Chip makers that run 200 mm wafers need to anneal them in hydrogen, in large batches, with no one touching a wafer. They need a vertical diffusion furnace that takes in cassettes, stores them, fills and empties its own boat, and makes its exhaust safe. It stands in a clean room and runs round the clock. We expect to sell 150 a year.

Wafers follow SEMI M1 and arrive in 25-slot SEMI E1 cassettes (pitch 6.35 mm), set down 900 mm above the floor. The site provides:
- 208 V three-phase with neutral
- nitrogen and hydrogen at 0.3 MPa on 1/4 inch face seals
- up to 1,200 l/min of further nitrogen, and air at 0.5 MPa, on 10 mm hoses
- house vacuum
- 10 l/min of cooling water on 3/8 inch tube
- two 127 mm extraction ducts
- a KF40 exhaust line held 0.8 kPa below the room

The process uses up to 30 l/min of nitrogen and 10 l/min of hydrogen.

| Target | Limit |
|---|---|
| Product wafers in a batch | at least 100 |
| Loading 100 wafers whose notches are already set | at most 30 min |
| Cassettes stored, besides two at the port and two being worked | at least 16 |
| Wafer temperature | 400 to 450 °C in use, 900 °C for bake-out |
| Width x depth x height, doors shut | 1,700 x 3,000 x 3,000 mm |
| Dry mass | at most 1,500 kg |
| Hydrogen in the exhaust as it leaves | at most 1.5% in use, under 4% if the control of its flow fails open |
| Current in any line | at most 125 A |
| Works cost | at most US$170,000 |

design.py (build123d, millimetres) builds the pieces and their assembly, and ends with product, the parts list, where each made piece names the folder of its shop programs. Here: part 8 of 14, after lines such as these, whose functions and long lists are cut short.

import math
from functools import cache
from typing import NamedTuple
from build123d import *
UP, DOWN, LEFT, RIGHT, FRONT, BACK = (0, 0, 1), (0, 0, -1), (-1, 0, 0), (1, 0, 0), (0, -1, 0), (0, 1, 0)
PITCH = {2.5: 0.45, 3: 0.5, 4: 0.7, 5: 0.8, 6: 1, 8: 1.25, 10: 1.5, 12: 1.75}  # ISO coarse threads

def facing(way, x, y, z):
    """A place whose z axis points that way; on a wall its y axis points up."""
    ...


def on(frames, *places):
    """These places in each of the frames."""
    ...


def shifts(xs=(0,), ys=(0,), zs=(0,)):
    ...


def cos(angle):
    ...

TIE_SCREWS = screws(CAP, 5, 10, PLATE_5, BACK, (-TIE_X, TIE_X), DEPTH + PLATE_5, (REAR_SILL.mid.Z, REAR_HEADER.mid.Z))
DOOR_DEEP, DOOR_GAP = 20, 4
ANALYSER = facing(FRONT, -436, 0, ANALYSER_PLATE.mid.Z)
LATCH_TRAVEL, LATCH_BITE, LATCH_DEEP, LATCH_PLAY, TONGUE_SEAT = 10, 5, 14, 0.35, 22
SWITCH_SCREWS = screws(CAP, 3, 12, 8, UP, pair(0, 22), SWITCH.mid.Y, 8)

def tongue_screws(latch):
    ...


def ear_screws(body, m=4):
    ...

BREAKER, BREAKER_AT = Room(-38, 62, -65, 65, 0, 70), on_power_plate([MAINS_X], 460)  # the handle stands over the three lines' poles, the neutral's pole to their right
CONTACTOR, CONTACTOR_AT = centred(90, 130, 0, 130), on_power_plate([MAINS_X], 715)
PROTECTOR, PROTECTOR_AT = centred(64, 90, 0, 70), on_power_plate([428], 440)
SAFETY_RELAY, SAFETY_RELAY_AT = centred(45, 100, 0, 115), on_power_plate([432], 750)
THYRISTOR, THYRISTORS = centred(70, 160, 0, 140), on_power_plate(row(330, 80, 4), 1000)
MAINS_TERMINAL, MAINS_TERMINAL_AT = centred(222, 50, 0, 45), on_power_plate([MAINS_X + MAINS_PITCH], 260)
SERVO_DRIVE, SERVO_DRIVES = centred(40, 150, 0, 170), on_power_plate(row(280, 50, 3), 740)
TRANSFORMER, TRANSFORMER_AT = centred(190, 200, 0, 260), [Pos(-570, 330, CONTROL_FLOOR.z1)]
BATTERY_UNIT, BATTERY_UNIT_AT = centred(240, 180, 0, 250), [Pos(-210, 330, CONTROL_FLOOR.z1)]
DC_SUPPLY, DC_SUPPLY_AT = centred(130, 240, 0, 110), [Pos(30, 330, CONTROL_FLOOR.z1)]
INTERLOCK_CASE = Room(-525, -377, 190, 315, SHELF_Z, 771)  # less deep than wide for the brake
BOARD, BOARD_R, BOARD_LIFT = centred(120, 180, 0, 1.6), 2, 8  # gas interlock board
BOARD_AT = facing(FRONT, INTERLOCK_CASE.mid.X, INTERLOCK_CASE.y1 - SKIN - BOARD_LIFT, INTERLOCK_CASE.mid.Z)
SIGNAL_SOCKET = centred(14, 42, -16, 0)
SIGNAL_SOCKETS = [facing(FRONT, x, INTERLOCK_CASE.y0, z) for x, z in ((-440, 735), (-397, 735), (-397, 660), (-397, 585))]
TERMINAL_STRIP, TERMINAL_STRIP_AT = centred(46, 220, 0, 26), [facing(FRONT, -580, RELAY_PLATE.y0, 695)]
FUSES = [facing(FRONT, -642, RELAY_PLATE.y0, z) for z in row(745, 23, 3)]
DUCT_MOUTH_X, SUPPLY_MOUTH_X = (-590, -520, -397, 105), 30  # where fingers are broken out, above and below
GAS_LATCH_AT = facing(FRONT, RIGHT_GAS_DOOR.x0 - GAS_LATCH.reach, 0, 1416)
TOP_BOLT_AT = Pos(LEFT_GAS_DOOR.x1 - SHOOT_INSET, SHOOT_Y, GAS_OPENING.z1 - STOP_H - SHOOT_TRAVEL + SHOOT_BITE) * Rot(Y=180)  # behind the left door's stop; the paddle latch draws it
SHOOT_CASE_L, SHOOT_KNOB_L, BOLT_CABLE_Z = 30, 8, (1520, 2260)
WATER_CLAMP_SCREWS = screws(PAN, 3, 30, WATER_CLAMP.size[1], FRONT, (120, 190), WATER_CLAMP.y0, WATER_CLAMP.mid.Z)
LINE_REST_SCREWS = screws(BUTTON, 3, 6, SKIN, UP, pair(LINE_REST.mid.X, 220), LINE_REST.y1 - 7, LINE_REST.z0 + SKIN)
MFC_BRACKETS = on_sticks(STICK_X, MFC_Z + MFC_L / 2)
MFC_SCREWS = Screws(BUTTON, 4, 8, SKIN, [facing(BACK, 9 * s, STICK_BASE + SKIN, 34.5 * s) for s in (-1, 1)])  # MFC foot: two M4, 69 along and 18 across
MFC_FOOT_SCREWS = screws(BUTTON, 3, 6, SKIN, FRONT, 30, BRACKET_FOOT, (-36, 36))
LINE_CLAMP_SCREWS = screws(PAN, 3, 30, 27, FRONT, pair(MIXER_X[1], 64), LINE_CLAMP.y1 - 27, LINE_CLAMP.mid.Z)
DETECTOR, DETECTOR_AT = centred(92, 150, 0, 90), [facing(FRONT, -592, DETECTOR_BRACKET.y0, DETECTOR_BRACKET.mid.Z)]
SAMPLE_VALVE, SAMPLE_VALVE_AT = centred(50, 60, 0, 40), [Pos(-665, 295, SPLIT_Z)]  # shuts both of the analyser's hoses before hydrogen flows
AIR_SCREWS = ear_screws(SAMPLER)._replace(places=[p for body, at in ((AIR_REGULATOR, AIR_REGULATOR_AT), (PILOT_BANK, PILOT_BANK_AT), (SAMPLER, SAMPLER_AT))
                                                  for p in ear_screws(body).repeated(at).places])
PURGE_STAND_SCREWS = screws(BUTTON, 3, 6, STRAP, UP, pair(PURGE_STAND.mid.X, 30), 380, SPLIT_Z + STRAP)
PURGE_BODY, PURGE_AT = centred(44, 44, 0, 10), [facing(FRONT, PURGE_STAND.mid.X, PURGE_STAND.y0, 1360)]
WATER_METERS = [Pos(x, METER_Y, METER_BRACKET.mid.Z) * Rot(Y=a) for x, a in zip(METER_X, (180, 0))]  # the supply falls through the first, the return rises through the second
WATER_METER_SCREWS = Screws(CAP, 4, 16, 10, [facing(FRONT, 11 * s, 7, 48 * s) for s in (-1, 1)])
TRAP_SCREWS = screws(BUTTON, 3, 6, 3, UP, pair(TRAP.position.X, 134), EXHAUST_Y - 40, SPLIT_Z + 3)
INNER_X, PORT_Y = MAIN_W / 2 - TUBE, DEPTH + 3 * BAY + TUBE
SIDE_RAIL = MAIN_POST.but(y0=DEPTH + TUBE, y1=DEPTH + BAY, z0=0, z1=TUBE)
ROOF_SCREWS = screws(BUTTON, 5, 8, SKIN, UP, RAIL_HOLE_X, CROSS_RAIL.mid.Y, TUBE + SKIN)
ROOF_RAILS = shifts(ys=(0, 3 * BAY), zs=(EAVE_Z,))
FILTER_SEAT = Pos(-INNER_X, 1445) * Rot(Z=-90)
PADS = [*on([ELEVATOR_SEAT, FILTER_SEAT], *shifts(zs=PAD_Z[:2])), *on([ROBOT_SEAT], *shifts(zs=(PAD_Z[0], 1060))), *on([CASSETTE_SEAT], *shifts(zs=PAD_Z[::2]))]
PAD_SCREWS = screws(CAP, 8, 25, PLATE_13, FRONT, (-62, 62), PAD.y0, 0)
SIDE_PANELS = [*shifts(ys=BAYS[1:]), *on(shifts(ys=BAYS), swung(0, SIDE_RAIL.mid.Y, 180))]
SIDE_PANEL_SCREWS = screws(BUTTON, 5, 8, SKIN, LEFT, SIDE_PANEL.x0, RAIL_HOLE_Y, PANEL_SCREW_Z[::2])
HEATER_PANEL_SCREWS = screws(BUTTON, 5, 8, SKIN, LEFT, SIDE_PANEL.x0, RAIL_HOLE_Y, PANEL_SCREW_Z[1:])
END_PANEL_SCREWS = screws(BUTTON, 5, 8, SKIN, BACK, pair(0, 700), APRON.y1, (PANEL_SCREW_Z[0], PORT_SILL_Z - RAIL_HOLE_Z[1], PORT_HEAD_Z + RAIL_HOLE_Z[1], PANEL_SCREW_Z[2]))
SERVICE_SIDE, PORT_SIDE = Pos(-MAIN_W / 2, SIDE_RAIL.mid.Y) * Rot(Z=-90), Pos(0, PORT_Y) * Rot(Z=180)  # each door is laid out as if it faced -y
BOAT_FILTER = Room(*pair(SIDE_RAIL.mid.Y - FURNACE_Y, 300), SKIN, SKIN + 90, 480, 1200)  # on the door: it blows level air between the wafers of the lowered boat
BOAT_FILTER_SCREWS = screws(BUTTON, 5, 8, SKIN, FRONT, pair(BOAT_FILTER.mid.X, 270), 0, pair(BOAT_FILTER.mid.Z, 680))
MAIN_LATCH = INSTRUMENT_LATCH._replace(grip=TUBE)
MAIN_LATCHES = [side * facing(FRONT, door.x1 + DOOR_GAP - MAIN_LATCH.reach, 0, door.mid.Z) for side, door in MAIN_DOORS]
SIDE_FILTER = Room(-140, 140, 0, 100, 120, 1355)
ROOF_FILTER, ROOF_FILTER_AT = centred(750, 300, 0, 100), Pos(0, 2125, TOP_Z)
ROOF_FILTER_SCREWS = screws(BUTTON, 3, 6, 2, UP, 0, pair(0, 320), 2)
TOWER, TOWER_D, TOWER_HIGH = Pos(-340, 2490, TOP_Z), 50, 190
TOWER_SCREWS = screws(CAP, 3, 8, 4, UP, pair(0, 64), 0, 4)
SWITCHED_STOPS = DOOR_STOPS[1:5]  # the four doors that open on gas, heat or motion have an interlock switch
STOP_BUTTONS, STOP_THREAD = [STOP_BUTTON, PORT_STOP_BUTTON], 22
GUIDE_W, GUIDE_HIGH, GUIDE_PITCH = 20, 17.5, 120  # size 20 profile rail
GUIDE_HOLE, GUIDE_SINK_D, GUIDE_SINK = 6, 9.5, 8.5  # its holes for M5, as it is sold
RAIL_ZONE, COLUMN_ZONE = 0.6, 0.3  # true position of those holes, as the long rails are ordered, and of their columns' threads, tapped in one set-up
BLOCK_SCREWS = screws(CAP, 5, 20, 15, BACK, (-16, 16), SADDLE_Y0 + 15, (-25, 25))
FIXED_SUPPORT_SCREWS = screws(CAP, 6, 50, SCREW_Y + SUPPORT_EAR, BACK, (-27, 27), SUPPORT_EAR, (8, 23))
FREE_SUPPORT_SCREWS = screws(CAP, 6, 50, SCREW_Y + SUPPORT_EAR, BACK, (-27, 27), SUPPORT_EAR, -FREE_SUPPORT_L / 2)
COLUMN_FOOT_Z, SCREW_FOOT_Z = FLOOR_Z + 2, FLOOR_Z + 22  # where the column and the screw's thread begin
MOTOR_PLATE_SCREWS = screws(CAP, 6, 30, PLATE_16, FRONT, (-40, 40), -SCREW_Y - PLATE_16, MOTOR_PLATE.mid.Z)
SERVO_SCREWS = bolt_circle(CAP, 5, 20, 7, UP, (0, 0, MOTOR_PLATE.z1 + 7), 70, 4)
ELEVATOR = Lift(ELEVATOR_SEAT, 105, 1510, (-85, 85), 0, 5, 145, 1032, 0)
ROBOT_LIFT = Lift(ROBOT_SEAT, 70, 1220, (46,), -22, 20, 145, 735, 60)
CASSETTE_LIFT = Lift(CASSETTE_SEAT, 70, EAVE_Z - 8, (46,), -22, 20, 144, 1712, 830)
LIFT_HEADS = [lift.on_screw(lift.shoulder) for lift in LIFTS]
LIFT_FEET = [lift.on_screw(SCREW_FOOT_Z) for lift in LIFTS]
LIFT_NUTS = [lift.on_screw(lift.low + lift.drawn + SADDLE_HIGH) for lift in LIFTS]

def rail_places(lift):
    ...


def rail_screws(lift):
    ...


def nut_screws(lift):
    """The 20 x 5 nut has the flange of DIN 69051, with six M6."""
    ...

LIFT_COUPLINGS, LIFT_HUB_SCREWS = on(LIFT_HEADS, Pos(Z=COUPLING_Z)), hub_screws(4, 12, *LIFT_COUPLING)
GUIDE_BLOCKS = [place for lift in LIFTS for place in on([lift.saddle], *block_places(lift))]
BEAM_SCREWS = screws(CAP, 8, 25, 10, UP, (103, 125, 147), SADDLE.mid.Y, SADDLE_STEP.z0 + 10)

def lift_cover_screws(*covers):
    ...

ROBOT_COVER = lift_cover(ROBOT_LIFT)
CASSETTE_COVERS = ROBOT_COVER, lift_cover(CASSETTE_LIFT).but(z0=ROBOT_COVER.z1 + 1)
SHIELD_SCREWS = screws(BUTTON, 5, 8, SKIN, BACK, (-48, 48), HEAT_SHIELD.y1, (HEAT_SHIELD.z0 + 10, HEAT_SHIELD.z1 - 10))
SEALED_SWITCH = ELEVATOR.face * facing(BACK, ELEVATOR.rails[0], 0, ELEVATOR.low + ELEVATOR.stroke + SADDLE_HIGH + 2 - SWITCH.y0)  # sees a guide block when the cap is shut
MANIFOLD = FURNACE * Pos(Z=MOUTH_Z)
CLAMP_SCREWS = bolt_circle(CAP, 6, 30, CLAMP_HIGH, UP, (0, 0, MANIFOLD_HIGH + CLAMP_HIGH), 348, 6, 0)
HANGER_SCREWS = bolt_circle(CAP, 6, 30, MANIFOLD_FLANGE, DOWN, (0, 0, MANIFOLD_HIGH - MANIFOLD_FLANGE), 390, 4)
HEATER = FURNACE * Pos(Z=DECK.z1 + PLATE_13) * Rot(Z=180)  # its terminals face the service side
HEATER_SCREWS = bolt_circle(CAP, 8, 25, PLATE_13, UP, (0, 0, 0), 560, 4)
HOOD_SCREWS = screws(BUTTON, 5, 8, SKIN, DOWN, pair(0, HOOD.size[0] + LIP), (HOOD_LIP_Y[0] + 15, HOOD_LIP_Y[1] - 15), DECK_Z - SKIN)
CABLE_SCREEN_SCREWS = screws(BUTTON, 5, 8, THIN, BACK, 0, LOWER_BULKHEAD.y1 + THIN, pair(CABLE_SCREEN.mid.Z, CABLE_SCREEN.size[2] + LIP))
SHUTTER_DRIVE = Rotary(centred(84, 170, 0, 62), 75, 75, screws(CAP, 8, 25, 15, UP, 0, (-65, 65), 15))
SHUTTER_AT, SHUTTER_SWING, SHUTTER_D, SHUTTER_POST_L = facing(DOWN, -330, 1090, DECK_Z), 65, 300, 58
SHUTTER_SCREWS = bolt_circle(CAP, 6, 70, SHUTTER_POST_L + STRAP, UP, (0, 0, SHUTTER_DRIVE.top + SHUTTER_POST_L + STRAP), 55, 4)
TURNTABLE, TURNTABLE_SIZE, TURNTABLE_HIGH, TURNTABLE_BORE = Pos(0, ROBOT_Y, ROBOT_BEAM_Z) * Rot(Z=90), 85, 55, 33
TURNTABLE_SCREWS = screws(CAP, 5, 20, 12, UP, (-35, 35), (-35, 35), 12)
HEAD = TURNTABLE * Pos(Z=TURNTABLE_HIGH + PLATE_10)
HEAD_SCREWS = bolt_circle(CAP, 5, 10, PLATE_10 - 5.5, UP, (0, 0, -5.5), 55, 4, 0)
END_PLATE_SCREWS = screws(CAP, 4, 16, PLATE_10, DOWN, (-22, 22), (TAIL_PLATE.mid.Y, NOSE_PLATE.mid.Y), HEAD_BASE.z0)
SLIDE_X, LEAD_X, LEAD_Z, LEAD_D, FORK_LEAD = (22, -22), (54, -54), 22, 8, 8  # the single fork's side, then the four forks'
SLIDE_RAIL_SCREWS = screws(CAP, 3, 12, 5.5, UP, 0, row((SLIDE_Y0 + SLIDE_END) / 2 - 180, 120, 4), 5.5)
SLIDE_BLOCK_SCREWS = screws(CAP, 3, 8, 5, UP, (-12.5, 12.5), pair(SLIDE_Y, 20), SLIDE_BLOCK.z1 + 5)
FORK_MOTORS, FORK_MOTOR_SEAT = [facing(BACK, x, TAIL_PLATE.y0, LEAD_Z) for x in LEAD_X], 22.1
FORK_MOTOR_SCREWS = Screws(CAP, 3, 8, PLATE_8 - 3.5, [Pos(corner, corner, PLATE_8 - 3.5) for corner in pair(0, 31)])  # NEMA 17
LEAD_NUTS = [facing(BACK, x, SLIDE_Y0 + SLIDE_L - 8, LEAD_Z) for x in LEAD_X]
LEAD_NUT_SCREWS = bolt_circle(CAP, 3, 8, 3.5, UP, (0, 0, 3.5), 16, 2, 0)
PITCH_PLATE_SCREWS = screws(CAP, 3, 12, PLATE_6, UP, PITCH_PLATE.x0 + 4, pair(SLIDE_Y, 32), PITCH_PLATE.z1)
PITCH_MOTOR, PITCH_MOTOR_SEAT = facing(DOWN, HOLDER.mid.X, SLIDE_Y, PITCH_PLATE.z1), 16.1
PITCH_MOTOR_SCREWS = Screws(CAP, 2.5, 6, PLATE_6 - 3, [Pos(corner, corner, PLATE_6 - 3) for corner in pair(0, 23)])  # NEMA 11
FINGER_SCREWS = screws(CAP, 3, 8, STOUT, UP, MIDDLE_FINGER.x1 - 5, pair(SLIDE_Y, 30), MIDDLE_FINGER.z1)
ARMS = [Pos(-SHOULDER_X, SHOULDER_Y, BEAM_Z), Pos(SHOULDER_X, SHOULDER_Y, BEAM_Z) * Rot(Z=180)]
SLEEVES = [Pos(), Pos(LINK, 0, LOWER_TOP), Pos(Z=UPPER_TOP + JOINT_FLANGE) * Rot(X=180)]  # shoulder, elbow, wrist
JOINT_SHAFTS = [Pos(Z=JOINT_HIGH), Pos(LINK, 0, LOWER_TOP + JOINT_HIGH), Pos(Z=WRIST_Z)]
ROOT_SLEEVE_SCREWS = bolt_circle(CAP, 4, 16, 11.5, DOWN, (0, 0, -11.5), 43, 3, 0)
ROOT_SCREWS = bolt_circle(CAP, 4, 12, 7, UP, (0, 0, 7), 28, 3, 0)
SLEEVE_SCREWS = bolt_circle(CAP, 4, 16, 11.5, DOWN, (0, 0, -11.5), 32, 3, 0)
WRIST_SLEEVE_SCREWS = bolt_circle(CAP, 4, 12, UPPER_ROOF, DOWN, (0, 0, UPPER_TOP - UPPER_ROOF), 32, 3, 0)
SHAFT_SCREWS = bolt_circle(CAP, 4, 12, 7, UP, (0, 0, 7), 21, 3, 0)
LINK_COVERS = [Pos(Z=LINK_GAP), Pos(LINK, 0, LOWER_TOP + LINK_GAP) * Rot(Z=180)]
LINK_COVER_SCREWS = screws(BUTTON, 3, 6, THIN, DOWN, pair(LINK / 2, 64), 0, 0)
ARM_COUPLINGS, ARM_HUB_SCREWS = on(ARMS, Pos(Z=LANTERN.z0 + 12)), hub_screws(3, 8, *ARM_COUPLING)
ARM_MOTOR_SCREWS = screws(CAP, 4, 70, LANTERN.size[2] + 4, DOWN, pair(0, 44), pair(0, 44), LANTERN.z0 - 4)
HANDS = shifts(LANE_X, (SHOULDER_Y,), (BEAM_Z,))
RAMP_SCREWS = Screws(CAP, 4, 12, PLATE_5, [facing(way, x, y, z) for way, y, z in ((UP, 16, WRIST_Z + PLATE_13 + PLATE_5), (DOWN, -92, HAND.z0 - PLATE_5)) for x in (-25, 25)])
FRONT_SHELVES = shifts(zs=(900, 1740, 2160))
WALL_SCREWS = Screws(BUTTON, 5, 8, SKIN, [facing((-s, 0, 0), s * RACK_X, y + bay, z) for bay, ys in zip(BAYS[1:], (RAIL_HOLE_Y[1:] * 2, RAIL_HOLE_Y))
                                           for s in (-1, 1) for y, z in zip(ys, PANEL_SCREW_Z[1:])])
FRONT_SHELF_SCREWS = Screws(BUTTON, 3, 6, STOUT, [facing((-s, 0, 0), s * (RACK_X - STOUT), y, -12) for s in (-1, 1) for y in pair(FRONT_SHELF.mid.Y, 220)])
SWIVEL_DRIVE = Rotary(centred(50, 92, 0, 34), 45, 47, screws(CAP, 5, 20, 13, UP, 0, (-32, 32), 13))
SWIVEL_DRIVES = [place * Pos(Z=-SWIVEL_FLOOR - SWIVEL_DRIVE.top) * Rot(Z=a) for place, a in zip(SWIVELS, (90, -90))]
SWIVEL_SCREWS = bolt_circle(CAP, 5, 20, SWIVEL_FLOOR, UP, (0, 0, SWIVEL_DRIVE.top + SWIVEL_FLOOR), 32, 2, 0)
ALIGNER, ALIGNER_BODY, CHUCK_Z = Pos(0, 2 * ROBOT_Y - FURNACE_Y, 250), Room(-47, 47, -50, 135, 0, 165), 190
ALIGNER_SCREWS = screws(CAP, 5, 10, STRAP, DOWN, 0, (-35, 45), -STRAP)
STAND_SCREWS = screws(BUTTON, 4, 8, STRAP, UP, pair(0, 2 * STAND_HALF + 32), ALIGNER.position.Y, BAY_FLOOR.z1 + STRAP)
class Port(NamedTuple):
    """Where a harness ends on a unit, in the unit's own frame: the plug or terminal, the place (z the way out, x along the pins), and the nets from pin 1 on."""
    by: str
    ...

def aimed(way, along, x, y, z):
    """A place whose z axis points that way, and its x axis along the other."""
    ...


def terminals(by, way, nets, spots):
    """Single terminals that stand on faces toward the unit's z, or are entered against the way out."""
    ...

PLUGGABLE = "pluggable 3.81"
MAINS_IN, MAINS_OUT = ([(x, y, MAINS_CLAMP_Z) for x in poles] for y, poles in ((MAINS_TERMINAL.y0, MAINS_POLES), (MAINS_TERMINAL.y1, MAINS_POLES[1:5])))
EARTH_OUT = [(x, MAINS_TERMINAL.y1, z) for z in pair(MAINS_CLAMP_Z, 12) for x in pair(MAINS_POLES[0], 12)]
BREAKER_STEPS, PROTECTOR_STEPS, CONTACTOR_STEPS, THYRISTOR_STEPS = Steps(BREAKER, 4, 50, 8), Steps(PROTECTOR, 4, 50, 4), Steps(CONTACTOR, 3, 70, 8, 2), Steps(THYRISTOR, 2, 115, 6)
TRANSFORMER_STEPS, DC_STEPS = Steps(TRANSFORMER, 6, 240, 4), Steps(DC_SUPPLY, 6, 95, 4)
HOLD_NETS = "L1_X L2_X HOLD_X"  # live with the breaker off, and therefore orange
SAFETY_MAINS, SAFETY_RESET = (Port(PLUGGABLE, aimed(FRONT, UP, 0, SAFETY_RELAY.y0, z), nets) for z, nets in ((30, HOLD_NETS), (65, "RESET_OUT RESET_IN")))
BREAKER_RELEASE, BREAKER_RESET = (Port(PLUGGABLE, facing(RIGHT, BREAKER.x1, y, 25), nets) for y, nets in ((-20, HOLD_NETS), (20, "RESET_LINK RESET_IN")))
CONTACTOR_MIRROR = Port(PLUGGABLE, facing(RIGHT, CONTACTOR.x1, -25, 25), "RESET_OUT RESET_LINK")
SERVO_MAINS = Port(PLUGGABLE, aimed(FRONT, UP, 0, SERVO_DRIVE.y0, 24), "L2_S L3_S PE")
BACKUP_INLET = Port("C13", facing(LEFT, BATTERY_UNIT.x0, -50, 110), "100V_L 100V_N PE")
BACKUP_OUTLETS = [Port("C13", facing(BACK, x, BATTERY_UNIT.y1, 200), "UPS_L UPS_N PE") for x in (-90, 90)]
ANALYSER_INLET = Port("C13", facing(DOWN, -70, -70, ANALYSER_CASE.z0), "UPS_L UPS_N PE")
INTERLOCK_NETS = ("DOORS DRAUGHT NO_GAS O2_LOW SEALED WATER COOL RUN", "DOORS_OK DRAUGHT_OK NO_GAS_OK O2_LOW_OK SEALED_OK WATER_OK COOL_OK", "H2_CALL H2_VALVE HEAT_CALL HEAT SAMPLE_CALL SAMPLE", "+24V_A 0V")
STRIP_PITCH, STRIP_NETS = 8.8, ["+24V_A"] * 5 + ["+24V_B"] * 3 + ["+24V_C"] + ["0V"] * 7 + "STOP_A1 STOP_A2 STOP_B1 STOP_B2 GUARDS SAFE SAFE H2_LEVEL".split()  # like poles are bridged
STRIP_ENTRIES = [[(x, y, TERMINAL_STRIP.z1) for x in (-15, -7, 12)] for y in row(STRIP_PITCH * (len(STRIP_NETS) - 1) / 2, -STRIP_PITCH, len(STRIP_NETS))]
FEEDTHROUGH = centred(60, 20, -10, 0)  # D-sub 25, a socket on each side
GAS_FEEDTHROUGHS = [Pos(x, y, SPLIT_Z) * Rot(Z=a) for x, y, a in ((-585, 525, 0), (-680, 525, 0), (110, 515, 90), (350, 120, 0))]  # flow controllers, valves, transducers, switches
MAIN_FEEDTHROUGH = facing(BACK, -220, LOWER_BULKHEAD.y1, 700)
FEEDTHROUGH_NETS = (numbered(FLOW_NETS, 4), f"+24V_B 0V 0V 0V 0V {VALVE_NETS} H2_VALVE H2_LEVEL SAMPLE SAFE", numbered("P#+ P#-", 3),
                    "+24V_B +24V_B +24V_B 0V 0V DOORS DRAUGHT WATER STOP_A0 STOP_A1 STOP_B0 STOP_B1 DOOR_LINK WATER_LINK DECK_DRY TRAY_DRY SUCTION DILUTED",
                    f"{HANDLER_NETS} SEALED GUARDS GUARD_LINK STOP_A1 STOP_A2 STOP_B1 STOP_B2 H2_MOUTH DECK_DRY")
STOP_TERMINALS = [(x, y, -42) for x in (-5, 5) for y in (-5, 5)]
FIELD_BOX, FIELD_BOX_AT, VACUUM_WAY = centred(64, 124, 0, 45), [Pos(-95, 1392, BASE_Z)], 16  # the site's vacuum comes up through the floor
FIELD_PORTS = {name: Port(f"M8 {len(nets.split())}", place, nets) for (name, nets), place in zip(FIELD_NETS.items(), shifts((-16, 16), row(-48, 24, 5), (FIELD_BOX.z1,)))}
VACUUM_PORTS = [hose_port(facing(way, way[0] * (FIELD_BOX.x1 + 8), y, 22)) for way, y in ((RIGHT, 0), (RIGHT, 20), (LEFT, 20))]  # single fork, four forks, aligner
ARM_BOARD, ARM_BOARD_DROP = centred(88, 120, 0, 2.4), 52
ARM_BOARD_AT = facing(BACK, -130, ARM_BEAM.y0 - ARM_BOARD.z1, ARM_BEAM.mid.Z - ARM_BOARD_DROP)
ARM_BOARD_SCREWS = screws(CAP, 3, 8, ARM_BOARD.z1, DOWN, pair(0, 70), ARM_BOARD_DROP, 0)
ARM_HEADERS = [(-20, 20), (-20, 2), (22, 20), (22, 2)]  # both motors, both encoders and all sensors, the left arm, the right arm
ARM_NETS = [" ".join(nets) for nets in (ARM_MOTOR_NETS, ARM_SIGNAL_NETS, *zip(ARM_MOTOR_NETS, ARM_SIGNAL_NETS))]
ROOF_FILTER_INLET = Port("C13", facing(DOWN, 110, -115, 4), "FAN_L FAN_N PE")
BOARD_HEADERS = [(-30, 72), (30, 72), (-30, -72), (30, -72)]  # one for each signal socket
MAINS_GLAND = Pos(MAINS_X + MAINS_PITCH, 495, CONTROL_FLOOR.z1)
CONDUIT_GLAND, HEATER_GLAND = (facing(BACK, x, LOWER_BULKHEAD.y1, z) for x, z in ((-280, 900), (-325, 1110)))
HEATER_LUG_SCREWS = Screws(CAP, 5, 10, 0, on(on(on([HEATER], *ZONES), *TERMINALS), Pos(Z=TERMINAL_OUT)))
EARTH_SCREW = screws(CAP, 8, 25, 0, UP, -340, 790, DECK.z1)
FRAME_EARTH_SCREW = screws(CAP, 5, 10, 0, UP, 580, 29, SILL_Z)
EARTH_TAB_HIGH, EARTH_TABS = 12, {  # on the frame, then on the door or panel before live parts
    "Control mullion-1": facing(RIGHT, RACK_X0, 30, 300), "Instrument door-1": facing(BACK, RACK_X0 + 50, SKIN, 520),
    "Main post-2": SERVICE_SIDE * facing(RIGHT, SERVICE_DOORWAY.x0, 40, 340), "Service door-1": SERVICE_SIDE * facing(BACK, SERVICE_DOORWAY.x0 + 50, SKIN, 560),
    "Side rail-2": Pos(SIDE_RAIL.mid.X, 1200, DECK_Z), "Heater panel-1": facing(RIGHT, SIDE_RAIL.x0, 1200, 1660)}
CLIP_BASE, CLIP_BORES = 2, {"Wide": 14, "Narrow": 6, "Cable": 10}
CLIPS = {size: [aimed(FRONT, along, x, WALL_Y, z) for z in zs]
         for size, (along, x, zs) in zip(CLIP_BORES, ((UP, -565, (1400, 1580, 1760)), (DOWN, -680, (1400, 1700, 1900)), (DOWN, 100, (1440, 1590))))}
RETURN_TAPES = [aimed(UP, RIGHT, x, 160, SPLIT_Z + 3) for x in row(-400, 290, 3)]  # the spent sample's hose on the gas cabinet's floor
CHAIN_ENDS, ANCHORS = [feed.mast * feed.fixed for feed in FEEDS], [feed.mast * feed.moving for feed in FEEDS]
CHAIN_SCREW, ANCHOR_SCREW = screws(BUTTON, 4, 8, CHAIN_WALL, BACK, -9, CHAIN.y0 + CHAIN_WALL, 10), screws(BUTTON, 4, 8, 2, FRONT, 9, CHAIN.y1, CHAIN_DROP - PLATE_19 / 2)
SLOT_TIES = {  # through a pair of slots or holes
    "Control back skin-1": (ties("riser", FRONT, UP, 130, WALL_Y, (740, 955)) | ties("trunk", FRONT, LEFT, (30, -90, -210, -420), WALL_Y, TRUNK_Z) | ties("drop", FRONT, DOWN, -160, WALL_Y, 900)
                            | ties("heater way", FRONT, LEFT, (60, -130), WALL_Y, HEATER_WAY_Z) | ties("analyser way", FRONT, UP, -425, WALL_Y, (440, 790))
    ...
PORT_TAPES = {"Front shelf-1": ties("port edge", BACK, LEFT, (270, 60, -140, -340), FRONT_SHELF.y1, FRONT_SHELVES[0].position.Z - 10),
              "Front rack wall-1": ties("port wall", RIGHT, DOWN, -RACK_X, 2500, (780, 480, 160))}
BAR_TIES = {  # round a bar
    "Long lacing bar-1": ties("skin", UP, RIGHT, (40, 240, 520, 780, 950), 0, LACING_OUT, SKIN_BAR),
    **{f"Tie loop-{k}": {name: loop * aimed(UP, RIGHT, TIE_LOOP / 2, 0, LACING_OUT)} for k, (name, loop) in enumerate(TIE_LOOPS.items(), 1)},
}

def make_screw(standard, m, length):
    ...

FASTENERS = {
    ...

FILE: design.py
    "Flow controller screw": MFC_SCREWS.repeated(MFC_BRACKETS),
    "Flow controller foot screw": MFC_FOOT_SCREWS.repeated(MFC_BRACKETS),
    "Line clamp screw": LINE_CLAMP_SCREWS,
    "Line rest screw": LINE_REST_SCREWS,
    "Detector screw": ear_screws(DETECTOR).repeated(DETECTOR_AT),
    "Air plate screw": AIR_SCREWS,
    "Sample valve screw": ear_screws(SAMPLE_VALVE, 3).repeated(SAMPLE_VALVE_AT),
    "Purge stand screw": PURGE_STAND_SCREWS,
    "Purge regulator screw": ear_screws(PURGE_BODY, 3).repeated(PURGE_AT),
    "Water meter screw": WATER_METER_SCREWS.repeated(WATER_METERS),
    "Water clamp screw": WATER_CLAMP_SCREWS,
    "Trap screw": TRAP_SCREWS,
    "Pad screw": PAD_SCREWS.repeated(PADS),
    "Tie screw": TIE_SCREWS,
    "Roof screw": ROOF_SCREWS.repeated(ROOF_RAILS),
    "Side panel screw": SIDE_PANEL_SCREWS.repeated(SIDE_PANELS),
    "Heater panel screw": HEATER_PANEL_SCREWS,
    "End panel screw": END_PANEL_SCREWS,
    "Main tongue screw": tongue_screws(MAIN_LATCH).repeated(MAIN_LATCHES),
    "Roof filter screw": ROOF_FILTER_SCREWS.repeated([ROOF_FILTER_AT]),
    "Boat filter screw": BOAT_FILTER_SCREWS.repeated([SERVICE_SIDE]),
    "Tower screw": TOWER_SCREWS.repeated([TOWER]),
    "Door switch screw": SWITCH_SCREWS.repeated([*SWITCHED_STOPS, SEALED_SWITCH]),
    "Elevator rail screw": rail_screws(ELEVATOR).repeated(rail_places(ELEVATOR)),
    "Robot rail screw": rail_screws(ROBOT_LIFT).repeated(rail_places(ROBOT_LIFT)),
    "Cassette rail screw": rail_screws(CASSETTE_LIFT).repeated(rail_places(CASSETTE_LIFT)),
    "Block screw": BLOCK_SCREWS.repeated(GUIDE_BLOCKS),
    "Elevator nut screw": nut_screws(ELEVATOR).repeated(LIFT_NUTS[:1]),
    "Lift nut screw": nut_screws(ROBOT_LIFT).repeated(LIFT_NUTS[1:]),
    "Fixed support screw": FIXED_SUPPORT_SCREWS.repeated(LIFT_HEADS),
    "Free support screw": FREE_SUPPORT_SCREWS.repeated(LIFT_FEET),
    "Lift hub screw": LIFT_HUB_SCREWS.repeated(LIFT_COUPLINGS),
    "Motor plate screw": MOTOR_PLATE_SCREWS.repeated(LIFT_HEADS),
    "Lift motor screw": SERVO_SCREWS.repeated(LIFT_HEADS),
    "Beam screw": BEAM_SCREWS.repeated([ROBOT_LIFT.saddle, CASSETTE_LIFT.saddle]),
    "Robot cover screw": lift_cover_screws(ROBOT_COVER).repeated([ROBOT_LIFT.face]),
    "Cassette cover screw": lift_cover_screws(*CASSETTE_COVERS).repeated([CASSETTE_LIFT.face]),
    "Shield screw": SHIELD_SCREWS.repeated([ELEVATOR.face]),
    "Hanger screw": HANGER_SCREWS.repeated([MANIFOLD]),
    "Tube clamp screw": CLAMP_SCREWS.repeated([MANIFOLD]),
    "Heater screw": HEATER_SCREWS.repeated([HEATER]),
    "Hood screw": HOOD_SCREWS,
    "Cable screen screw": CABLE_SCREEN_SCREWS,
    "Shutter actuator screw": SHUTTER_DRIVE.feet.repeated([SHUTTER_AT]),
    "Shutter screw": SHUTTER_SCREWS.repeated([SHUTTER_AT]),
    "Turn drive screw": TURNTABLE_SCREWS.repeated([TURNTABLE]),
    "Head screw": HEAD_SCREWS.repeated([HEAD]),
    "End plate screw": END_PLATE_SCREWS.repeated([HEAD]),
    "Fork rail screw": SLIDE_RAIL_SCREWS.repeated(on([HEAD], *shifts(SLIDE_X))),
    "Fork block screw": SLIDE_BLOCK_SCREWS.repeated(on([HEAD], *shifts(SLIDE_X))),
    "Fork motor screw": FORK_MOTOR_SCREWS.repeated(on([HEAD], *FORK_MOTORS)),
    "Fork nut screw": LEAD_NUT_SCREWS.repeated(on([HEAD], *LEAD_NUTS)),
    "Finger screw": FINGER_SCREWS.repeated([HEAD]),
    "Pitch plate screw": PITCH_PLATE_SCREWS.repeated([HEAD]),
    "Pitch motor screw": PITCH_MOTOR_SCREWS.repeated([HEAD * PITCH_MOTOR]),
    "Sleeve screw": SLEEVE_SCREWS._replace(places=on(ARMS, *ROOT_SLEEVE_SCREWS.places, *SLEEVE_SCREWS.repeated(SLEEVES[1:2]).places)),
    "Wrist sleeve screw": WRIST_SLEEVE_SCREWS.repeated(ARMS),
    "Shaft screw": SHAFT_SCREWS._replace(places=on(ARMS, *ROOT_SCREWS.repeated(JOINT_SHAFTS[:1]).places, *SHAFT_SCREWS.repeated(JOINT_SHAFTS[1:]).places)),
    "Link cover screw": LINK_COVER_SCREWS.repeated(on(ARMS, *LINK_COVERS)),
    "Arm hub screw": ARM_HUB_SCREWS.repeated(ARM_COUPLINGS),
    "Arm motor screw": ARM_MOTOR_SCREWS.repeated(ARMS),
    "Ramp screw": RAMP_SCREWS.repeated(HANDS),
    "Rack wall screw": WALL_SCREWS,
    "Front shelf screw": FRONT_SHELF_SCREWS.repeated(FRONT_SHELVES),
    "Swivel actuator screw": SWIVEL_DRIVE.feet.repeated(SWIVEL_DRIVES),
    "Swivel screw": SWIVEL_SCREWS.repeated(SWIVEL_DRIVES),
    "Stand screw": STAND_SCREWS,
    "Aligner screw": ALIGNER_SCREWS.repeated([ALIGNER]),
    "Field terminal screw": ear_screws(FIELD_BOX).repeated(FIELD_BOX_AT),
    "Arm board screw": ARM_BOARD_SCREWS.repeated([ARM_BOARD_AT]),
    "Heater lug screw": HEATER_LUG_SCREWS,
    "Earth screw": EARTH_SCREW,
    "Frame earth screw": FRAME_EARTH_SCREW,
    "Chain screw": CHAIN_SCREW.repeated(CHAIN_ENDS),
    "Anchor screw": ANCHOR_SCREW.repeated(ANCHORS),
}


def placed(piece, places):
    return [place * piece for place in places]


def fitted(piece):
    return [place * make_screw(*pattern[:3]) for pattern in FASTENERS.values() if pattern.piece == piece for place in pattern.places]


def made(folder, stuff, **more):
    return {"folder": folder, "material": stuff[0], "finish": stuff[1], **more}


def bought(name, material, finish, grams, **more):
    return {"bought": name, "material": material, "finish": finish, "grams": grams, **more}


def used(job, first=1, last=None):
    """The copies of the screws that do this job, or some of them."""
    piece, jobs = FASTENERS[job].piece, list(FASTENERS)
    before = sum(len(FASTENERS[other].places) for other in jobs[:jobs.index(job)] if FASTENERS[other].piece == piece)
    return copies(piece, before + first, before + (last or len(FASTENERS[job].places)))


def thread(male, d, pitch, z0, z1, place=Pos()):
    return {"male": male, "d": d, "pitch": pitch, "from": list((place * Pos(Z=z0)).position), "to": list((place * Pos(Z=z1)).position)}


def threads_for(unit, *patterns):
    """The tapped holes that a bought unit, standing at this place, has for these screws."""
    return [thread(False, s.m, PITCH[s.m], -s.grip, -s.length - 2 * PITCH[s.m], unit.inverse() * place) for s in patterns for place in s.places]


def rail_tolerances(name, lift):
    """Where the holes for a lift's rail screws lie, in the rail and in the column, from the seating face, an edge and the lower end of each."""
    holes = on(rail_screws(lift).places, Pos(Z=GUIDE_SINK - GUIDE_HIGH))
    threads = on(on([lift.face.inverse()], *rail_places(lift)), *holes)
    return {f"{name} rail": {"datums": [(0, 0, 1), (GUIDE_W / 2, 1, 1), (0, 1, 0)],
                             "features": [{"at": hole.position + (0, 1, 0), "position": RAIL_ZONE} for hole in holes]},
            f"{name} column": {"datums": [(0, 0, lift.low), (lift.half, -1, lift.low), (0, -1, COLUMN_FOOT_Z)],
                               "features": [{"at": hole.position - (0, 1, 0), "position": COLUMN_ZONE} for hole in threads]}}


def copies(name, first, last):
    return [f"{name}-{k}" for k in range(first, last + 1)]


def joined(how, copy, *others):
    return [[other, copy, how] for other in others]


def put(names, way=None, travel=0, **more):
    return {"put": names, **({"from": way, "travel": travel} if way else {}), **more}


def bonded_fork(k, way, travel):
    return [{"group": f"fork {k}", "steps": [put([f"Wafer fork-{k}"]), put([f"Fork strip-{k}"], DOWN, 10), put([f"Fork tail block-{k}"], RIGHT, 10)]}, put([f"@fork {k}"], way, travel)]


def top_bolt_cable():
    """The Bowden cable from the paddle latch up beside the left door's return fold to its top bolt."""
    latch = ["gas latch", GAS_LATCH_AT.position + (TONGUE_SEAT / 2, LATCH_DEEP + 3, 10), RIGHT]
    fold = [["left gas door", (TOP_BOLT_AT.position.X, DOOR_DEEP / 2, z), UP] for z in BOLT_CABLE_Z]
    return {"d": 4, "finish": "grey plastic", "through": [latch, *fold, ["top bolt", (TOP_BOLT_AT * Pos(Z=SHOOT_CASE_L + SHOOT_KNOB_L)).position, UP]]}


# Harnesses

THERE = None  # a coordinate that is the one of the next end or hold
SLACK_RISE = 9  # a springy run bows away from the wall beside a tie
CORE_COLOURS = "white brown green yellow grey pink blue red black violet".split()  # DIN 47100
THIN_BUNDLE, THICK_BUNDLES = 8, {  # across the bundle at a tie, or in a whole row of ties
    12: "servo feed, fan feed, fans up, fans down, plate side, plate, door, main air, air, main air down, main air low, tray air, probes, wall, signals up, elevator way, elevator up, robot mast, stocker mast",
    15: "shelf, under shelf, probes low, drop, skin, signals down, tray signals, mast signals, wall top, stocker mast1, stocker mast2, stocker mast3",
    18: "bay, robot mast1, robot mast2, robot mast3, zone3", 23: "riser, trunk, drives down, tray drives, zone2", 26: "neutral, heater way, zone1", 39: "conduit"}
BUNDLE_D = {name: d for d, rows in THICK_BUNDLES.items() for name in rows.split(", ")}
HOLDS = {name: (place * Pos(Z=BUNDLE_D.get(name, BUNDLE_D.get(name[:-1], THIN_BUNDLE)) / 2), {"tie": copy}) for copy, places in (SLOT_TIES | BAR_TIES).items() for name, place in places.items()}
HOLDS |= {f"{size.lower()} clip{k}": (place * Pos(Z=CLIP_BASE + d / 2), {"by": f"{size} clip-{k}"}) for size, d in CLIP_BORES.items() for k, place in enumerate(CLIPS[size], 1)}
HOLDS |= {f"return{k}": (place, {"by": "tape", "on": "Control top-1"}) for k, place in enumerate(RETURN_TAPES, 1)}
HOLDS["fan post1"] = (aimed(RIGHT, UP, 3.5 - INNER_X, SIDE_RAIL.y1 + 12, 340), {"by": "tape", "on": "Main post-2"})
HOLDS |= {name: (place * Pos(Z=2), {"by": "tape", "on": copy}) for copy, places in PORT_TAPES.items() for name, place in places.items()}
HOLDS["head2"][1]["after"] = "Tail plate-1"  # tied on the bench, before the forks cover it
HOLDS |= {name: (place * Pos(Z=z) * Rot(Y=-90), {"by": copy}) for name, copy, place, z in (
    ("mains gland", "Mains gland-1", MAINS_GLAND, 16), ("conduit gland", "Conduit gland-1", CONDUIT_GLAND, 16), ("heater gland", "Mains gland-2", HEATER_GLAND, 16),
    ("robot anchor", "Chain anchor-1", ANCHORS[0] * Rot(X=180), -7), ("stocker anchor", "Chain anchor-2", ANCHORS[1] * Rot(X=180), -7))}
CODED = {"keyed": "coding pins"}
THREADED = CODED | {"fitted_in_place": True}  # the housing goes on once the cable is through its holes
CLIP_COPIES = [copy for size, places in CLIPS.items() for copy in copies(f"{size} clip", 1, len(places))]
SIGNAL_WIRE, CONTROL_CABLE, SCREENED, MAINS_WIRE, HEATER_WIRE = "0.5 mm2", "0.34 cable", "0.25 screened cable", "35 mm2 silicone", "16 mm2 silicone"
SENSOR_CABLE, VACUUM_HOSE = "0.14 cable", ("clear PU hose 3x2", 3)
BOND_WIRE, STOP_WIRE = ("PE", "4 mm2 flex", 0), "0.75 mm2 600 V"
AFTER_POWER, AFTER_SUPPLIES, AFTER_GAS, AFTER_ALL = used("Power plate screw")[-1], used("Cross duct screw")[-1], used("Detector screw")[-1], used("Analyser screw")[-1]


class End(NamedTuple):
    copy: str
    unit: Location
    port: Port
    more: dict = {}

    @property
    def place(self):
        return self.unit * self.port.place

    def named(self, k):
        return self._replace(port=self.port._replace(nets=self.port.nets.replace("#", str(k))))


def go(**to):
    """The next corner of a run: these coordinates change."""
    return to


def dressed(*via, cover="ties", **more):
    return {"via": via, "dressed": True, **({"cover": cover} if cover else {}), **more}


def slack(*via, **more):
    return {"via": via, **more}


def breakout(along, x, y, z):
    return aimed(RIGHT if along[2] else UP, along, x, y, z)


def rounded_length(points):
    """The length of a cable that takes these corners in easy bends."""
    legs = [b - a for a, b in zip(points, points[1:]) if (b - a).length > 0.1]
    saved = sum(2 / 3 * min(a.length, b.length) * (1 - cos(a.get_angle(b) / 2)) for a, b in zip(legs, legs[1:]))
    return math.ceil(sum(leg.length for leg in legs) - saved)


def colour(net, k):
    return "green-yellow" if net == "PE" else "orange" if net[-2:] == "_X" else "red" if net[0] == "+" else "white" if net[-1] == "N" else "black" if net[0] in "0LZ" or net[-2:] == "_L" else CORE_COLOURS[k % 7]


def harness(name, after, ends, runs, links, breakouts={}):
    """Links are (from, to, nets, kind, amps): single wires if the kind is a size, the cores of one cable if not, or (from, to, hose, its diameter)."""
    holds = HOLDS | {key: (place, {}) for key, place in breakouts.items()}
    spots = {key: place.position for key, (place, _) in holds.items()} | {key: (end.place * Pos(Z=end.port.size[3])).position for key, end in ends.items()}
    pins, loads = {key: end.port.nets.split() for key, end in ends.items()}, []

    def pin(key, net):
        """The least loaded pin of this net; a port without a list numbers them as they come."""
        pins[key] += [net] * (not ends[key].port.nets and net not in pins[key])
        loads.append(min(((key, k) for k, other in enumerate(pins[key], 1) if other == net), key=loads.count))
        return str(loads[-1][1])

    def laid(run):
        led = spots | {key: (place * Pos(Z=0 if "dressed" in run else SLACK_RISE)).position for key, (place, by) in holds.items() if "tie" in by and key not in ends}
        via, points, moves = [run["via"][0]], [led[run["via"][0]]], []
        for item in run["via"][1:]:
            if isinstance(item, str):
                for move in (move for move in moves if isinstance(move, dict)):
                    points.append(Vector(*(there if move.get(axis, 0) is THERE else move.get(axis, here) for axis, here, there in zip("xyz", points[-1], led[item]))))
                given = [move for move in moves if not isinstance(move, dict)]
                via += [*(given or [rounded_length([spots[via[-1]], *points[1:], spots[item]])] * ("dressed" not in run)), *points[1:], item]
                points, moves = [led[item]], []
            else:
                moves.append(item)
        return run | {"via": via}

    def fitted_end(key, end):
        place, port = end.place, end.port
        spots = {"pins": {str(k): (end.unit * Pos(spot)).position for k, spot in enumerate(port.pins, 1)}} if port.pins else {}
        by = f"{port.by} {len(pins[key])}" if port.by == PLUGGABLE else port.by
        on_copy = {"on": end.copy} if end.copy else {}
        return end.more if "board" in end.more else {**on_copy, "by": by, "at": place.position, "out": place.z_axis.direction, "row": place.x_axis.direction, **spots, **end.more}

    wires, cables = [], []
    for start, finish, *what in links:
        if len(what) == 2:
            cables.append({"kind": what[0], "d": what[1], "from": start, "to": finish})
            continue
        nets, kind, amps = what
        cores = [[net, pin(start, net), pin(finish, net), colour(net, k), amps] for k, net in enumerate(nets.split())]
        if "mm2" in kind:
            wires += [[net, f"{start}.{a}", f"{finish}.{b}", f"{kind} {shade}", amps * (net != "PE")] for net, a, b, shade, _ in cores]
        else:
            cables.append({"kind": f"{len(cores)}x{kind}", "from": start, "to": finish, "cores": cores})
    held = {key: {**holds[key][1], "at": spots[key], "along": holds[key][0].x_axis.direction} for run in runs for key in run["via"] if isinstance(key, str) and key not in ends}
    return {"name": name, "after": after, "ends": {key: fitted_end(key, end) for key, end in ends.items()}, "holds": held, "runs": [laid(run) for run in runs], "wires": wires, "cables": cables}


def lead(name, after, start, finish, what, *via, lay=dressed, **more):
    """A harness between two ends."""
    return harness(name, after, {"from": start, "to": finish}, [lay("from", *via, "to", **more)], [("from", "to", *what)])


def mains_clamps(way, nets, spots):
    return End("Mains terminal-1", MAINS_TERMINAL_AT[0], terminals("ferrule", way, nets, spots))


def feedthrough(k, side):
    """A feedthrough's socket toward the controllers (DOWN) or away from them (UP)."""
    return End(f"Feedthrough-{k + 1}", [*GAS_FEEDTHROUGHS, MAIN_FEEDTHROUGH][k], Port("D-sub 25", facing(side, 0, 0, 4 if side is UP else FEEDTHROUGH.z0), FEEDTHROUGH_NETS[k]), CODED)


def stop_terminals(k, nets):
    return End(f"Stop switch-{k + 1}", STOP_BUTTONS[k], terminals("ferrule", DOWN, nets, STOP_TERMINALS))


def field_socket(name):
    return End("Field terminal-1", FIELD_BOX_AT[0], FIELD_PORTS[name], {"keyed": "marker sleeves"})


def vacuum_outlet(k):
    return End("Field terminal-1", FIELD_BOX_AT[0], VACUUM_PORTS[k - 1])

def arm_header(k):
    return End("Arm board-1", ARM_BOARD_AT, Port("JST XH", Pos(*ARM_HEADERS[k - 1], ARM_BOARD.z1 + 10), ARM_NETS[k - 1]), {"board": "Arm board-1", "ref": f"J{k}", "keyed": "coloured housings"})


def mains_harnesses():
    breaker, contactor, protector = ("Main breaker-1", BREAKER_AT[0]), ("Heater contactor-1", CONTACTOR_AT[0]), ("Circuit protector-1", PROTECTOR_AT[0])
    transformer, backup = ("Control transformer-1", TRANSFORMER_AT[0]), ("Backup supply-1", BATTERY_UNIT_AT[0])
    lines = ("L1 L2 L3", MAINS_WIRE, 105)
    yield harness("Mains feed", AFTER_POWER, {"site": End("", MAINS_GLAND, Port("open", Pos(Z=-60))), "terminal": mains_clamps(FRONT, "PE L1 L2 L3 N", MAINS_IN)},
                  [dressed("site", "mains gland", go(z=150), go(x=THERE, y=THERE, z=200), "terminal", cover=None)],
                  [("site", "terminal", *lines), ("site", "terminal", "N", MAINS_WIRE, 100), ("site", "terminal", "PE", HEATER_WIRE, 0)])
    yield harness("Breaker feed", AFTER_POWER, {"terminal": mains_clamps(BACK, "L1 L2 L3 N", MAINS_OUT), "breaker": End(*breaker, BREAKER_STEPS.port(FRONT, "L1 L2 L3 N"))},
                  [dressed("terminal", "breaker", cover=None)], [("terminal", "breaker", *lines), ("terminal", "breaker", "N", MAINS_WIRE, 100)])
    yield lead("Neutral return", AFTER_POWER, End(*breaker, BREAKER_STEPS.port(BACK, "ZONE_N", 3)), mains_clamps(FRONT, "ZONE_N", MAINS_IN[6:]), ("ZONE_N", MAINS_WIRE, 100),
               go(z=570), go(x=640, y=455), go(z=185), go(x=THERE, y=THERE), cover=None)
    yield lead("Contactor feed", AFTER_POWER, End(*breaker, BREAKER_STEPS.port(BACK, lines[0])), End(*contactor, CONTACTOR_STEPS.port(FRONT, lines[0])), lines, cover=None)
    yield lead("Protector feed", AFTER_POWER, End(*breaker, terminals("ferrule", BACK, lines[0], [(x, BREAKER.y1, 14) for x in (-30, -22, -14)])),
               End(*protector, PROTECTOR_STEPS.port(BACK, "L2 L3 L1 L2")), ("L2 L3 L1 L2", "4 mm2", 8), go(z=580), go(x=THERE, y=THERE), cover=None)
    relay = ("Safety relay-1", SAFETY_RELAY_AT[0])
    yield harness("Emergency-off leads", AFTER_POWER,
                  {"supply": End(*relay, SAFETY_MAINS, CODED), "reset": End(*relay, SAFETY_RESET, CODED), "release": End(*breaker, BREAKER_RELEASE, CODED),
                   "handle": End(*breaker, BREAKER_RESET, CODED), "mirror": End(*contactor, CONTACTOR_MIRROR, CODED)},
                  [*(dressed(end, go(z=660), go(y=THERE, z=THERE), "stop across1", cover="twisted") for end in ("supply", "reset")),
                   dressed("stop across1", "stop across2", go(x=THERE), "stop down1"), dressed("stop across2", go(x=600), go(y=THERE, z=THERE), "mirror", cover="twisted"),
                   *(dressed("stop down1", go(z=525), go(y=THERE, z=THERE), end, cover="twisted") for end in ("release", "handle"))],
                  [("supply", "release", HOLD_NETS, STOP_WIRE, 0.05), ("reset", "mirror", "RESET_OUT", STOP_WIRE, 0.03),
                   ("mirror", "handle", "RESET_LINK", STOP_WIRE, 0.03), ("handle", "reset", "RESET_IN", STOP_WIRE, 0.03)])
    for k, (line, clamp, place, level) in enumerate(zip((1, 1, 2, 3), (3, 0, 1, 2), THYRISTORS, (850, 872, 872, 850)), 1):
        yield lead(f"Thyristor feed {k}", AFTER_POWER, End(*contactor, CONTACTOR_STEPS.port(BACK, f"L{line}_K", clamp)), End(f"Thyristor unit-{k}", place, THYRISTOR_STEPS.port(FRONT, f"L{line}_K")),
                   (f"L{line}_K", HEATER_WIRE, 50), go(z=level - 20), go(x=THERE, y=THERE, z=level), cover=None)
    servos = {f"servo{k}": End(f"Servo amplifier-{k}", place, SERVO_MAINS) for k, place in enumerate(SERVO_DRIVES, 1)}
    yield harness("Servo feed", AFTER_POWER, {"protector": End(*protector, PROTECTOR_STEPS.port(FRONT, "L2_S L3_S")), "earth": mains_clamps(BACK, "PE PE PE", EARTH_OUT[1:]), **servos},
                  [dressed("protector", go(z=350), go(x=THERE, y=THERE), "servo feed1", "servo feed2"), dressed("earth", go(z=320), go(x=THERE, y=THERE), "servo feed1", cover=None),
                   *(dressed("servo feed2", go(z=595 + 6 * k), go(x=THERE, y=THERE), servo, cover="twisted") for k, servo in enumerate(servos, 1))],
                  [(start, servo, nets, "1.5 mm2", 4.5) for servo in servos for start, nets in (("protector", "L2_S L3_S"), ("earth", "PE"))])
    yield harness("Transformer feed", AFTER_SUPPLIES,
                  {"protector": End(*protector, PROTECTOR_STEPS.port(FRONT, "L1_T L2_T", 2)), "earth": mains_clamps(BACK, "PE", EARTH_OUT), "primary": End(*transformer, TRANSFORMER_STEPS.port(BACK, "L1_T L2_T PE"))},
                  [dressed("protector", go(z=335), go(x=THERE, y=THERE), "join", cover=None), dressed("earth", go(z=305), go(x=THERE, y=THERE), "join", cover=None),
                   dressed("join", go(z=THERE), "floor1", "floor2", "floor3", "floor4", go(x=THERE), go(z=THERE), "primary", cover="sleeve")],
                  [("protector", "primary", "L1_T L2_T", "1.5 mm2", 5), ("earth", "primary", "PE", "1.5 mm2", 0)], {"join": breakout(DOWN, 405, 520, 260)})
    yield lead("Backup feed", AFTER_SUPPLIES, End(*transformer, TRANSFORMER_STEPS.port(FRONT, BACKUP_INLET.nets, 3)), End(*backup, BACKUP_INLET), (BACKUP_INLET.nets, "1.5 cable", 5),
               go(y=150), go(x=-440, z=270), go(y=THERE, z=THERE), lay=slack)
    yield lead("DC supply feed", AFTER_SUPPLIES, End(*backup, BACKUP_OUTLETS[1]), End("DC supply-1", DC_SUPPLY_AT[0], DC_STEPS.port(BACK, ANALYSER_INLET.nets)), (ANALYSER_INLET.nets, "1.5 cable", 4),
               go(y=530), go(x=THERE, z=THERE), lay=slack)
    yield lead("Analyser feed", AFTER_ALL, End(*backup, BACKUP_OUTLETS[0]), End("Oxygen analyser-1", ANALYSER, ANALYSER_INLET), (ANALYSER_INLET.nets, "0.75 cable", 0.7),
               go(y=500), go(x=THERE, y=THERE, z=350), "analyser way1", "analyser way2", go(z=860), go(x=THERE, y=400, z=THERE), cover=None)
    yield harness("Fan filter feed", AFTER_ALL,
                  {"secondary": End(*transformer, TRANSFORMER_STEPS.port(BACK, "FAN_L FAN_N PE", 3)), "side": End("Side filter-1", FILTER_SEAT, Port("lead", facing(RIGHT, SIDE_FILTER.x1, 60, 200))),
                   "roof": End("Roof filter-1", ROOF_FILTER_AT, ROOF_FILTER_INLET), "boat": End("Boat filter-1", SERVICE_SIDE, Port("lead", facing(LEFT, BOAT_FILTER.x0, 34, BOAT_FILTER.z1 - 30)))},
                  [dressed("secondary", go(y=THERE), go(z=THERE), "fan feed1", "fan feed2", go(x=THERE), "fans up1", go(z=475), go(y=505, z=525), go(z=590), go(y=650), go(x=THERE, y=THERE, z=510), "fans down1", "fans down2", go(z=190), go(y=680, z=THERE), "tray fans1", "tray fans2", cover=None),
                   dressed("tray fans2", go(y=1170), go(z=THERE), go(x=THERE), "side", cover=None),
                   dressed("tray fans2", go(y=1160), go(x=-230, y=1215, z=260), go(x=THERE, y=THERE, z=280), "fan post1", go(z=620), go(y=THERE, z=690), go(x=THERE, z=750), "fan hinge1", cover=None),
                   slack("fan hinge1", 335, go(x=-370, y=1170, z=945), "fan door1"), dressed("fan door1", go(z=THERE), "boat", cover=None),
                   dressed("tray fans2", "tray fans3", "tray fans4", "tray fans5", go(y=2075), go(x=THERE), go(y=THERE, z=140), *(f"mast fans{k}" for k in range(1, 8)), cover=None),
                   slack("mast fans7", go(z=2290), go(x=40, y=2090, z=2330), go(x=THERE, y=THERE, z=2380), "roof")],
                  [("secondary", fan, "FAN_L FAN_N PE", "0.75 cable", 0.6) for fan in ("side", "roof", "boat")])


def earth_leads():
    """The control cabinet's frame has its own earth, as the main unit has at its deck; doors and panels before live parts are bonded to them."""
    screw = End("Front sill-1", FRAME_EARTH_SCREW.places[0], Port("ring M5", aimed(LEFT, UP, 0, 0, 0)))
    yield lead("Frame earth", AFTER_POWER, mains_clamps(FRONT, "PE", MAINS_IN[5:]), screw, ("PE", HEATER_WIRE, 0), go(z=185), go(x=600, y=420, z=150), go(x=470, y=120, z=135), go(y=THERE, z=112), cover=None)
    tabs = [End(f"Earth tab-{k}", place, Port("spade 6.3", Pos(Z=EARTH_TAB_HIGH / 3))) for k, place in enumerate(EARTH_TABS.values(), 1)]
    yield lead("Instrument door earth", "Door tongue-1", *tabs[:2], BOND_WIRE, 270, go(x=285, y=50, z=400), lay=slack)
    yield lead("Service door earth", "Door tongue-2", *tabs[2:4], BOND_WIRE, 280, go(x=-395, y=1180, z=440), lay=slack)
    yield lead("Heater panel earth", "Door tongue-2", *tabs[4:], BOND_WIRE, 290, go(z=1480), go(x=-360, z=1600), lay=slack)


def low_voltage_harness():
    """The supply's plus passes one fuse for each of three circuits."""
    circuits = ("+24V_A", "+24V_B", "+24V_C")
    ends = {"supply": End("DC supply-1", DC_SUPPLY_AT[0], DC_STEPS.port(FRONT, "+24V +24V +24V 0V 0V")),
            "strip": End("Terminal strip-1", TERMINAL_STRIP_AT[0], terminals("ferrule", UP, " ".join(STRIP_NETS[4:11]), [pole[2] for pole in STRIP_ENTRIES[4:11]]))}
    runs = [dressed("supply", go(y=120), go(x=SUPPLY_MOUTH_X, y=158, z=300), go(z=THERE), "into"), dressed("into", "out of", cover=None, **{"in": "Wire duct-1"}),
            dressed("out of", go(x=-690), go(y=105), go(x=-660), go(z=600), go(x=-685, y=180), go(y=250), go(x=THERE, y=THERE, z=625), "fuses1"),
            dressed("fuses1", "fuses2", go(z=880), go(x=-545, y=130), go(x=THERE, y=125, z=THERE), "strip")]
    links = [("supply", "strip", "0V 0V", "2.5 mm2", 7)]
    for k, (net, place) in enumerate(zip(circuits, FUSES), 1):
        ends |= {f"{side}{k}": End(f"Fuse holder-{k}", place, Port("solder", facing(DOWN, 0, y, -32))) for side, y in (("in", -3), ("out", 3))}
        runs += [dressed("fuses1", go(z=690), go(x=THERE, y=262 + 4 * k, z=720), go(z=THERE), f"in{k}", cover=None), dressed(f"out{k}", go(y=285), go(x=-615), go(x=THERE, y=THERE, z=820), "fuses2", cover=None)]
        links += [("supply", f"in{k}", "+24V", "2.5 mm2", 4.6), (f"out{k}", "strip", net, "1.5 mm2", 4.6)]
    return harness("24 V supply", AFTER_SUPPLIES, ends, runs, links, {"into": breakout(LEFT, -10, 158, 515), "out of": breakout(LEFT, -660, 158, 515)})


def interlock_harnesses():
    for k, (nets, place, header) in enumerate(zip(INTERLOCK_NETS, SIGNAL_SOCKETS, BOARD_HEADERS), 1):
        board = End("Interlock board-1", BOARD_AT, Port("JST XH", Pos(*header, BOARD.z1 + 10), nets), {"board": "Interlock board-1", "ref": f"J{k}"})
        socket = End(f"Signal socket-{k}", place, Port("solder", aimed(DOWN, FRONT, 0, 0, SIGNAL_SOCKET.z0), nets), {"pitch": 4.2})
        yield lead(f"Interlock lead {k}", used("Board screw")[-1], board, socket, (nets, "0.34 mm2", 0.3 if k < 3 else 1), go(y=275), go(x=INTERLOCK_CASE.x0 + 25, y=250), go(x=THERE, y=228, z=THERE), lay=slack, cover="spiral")
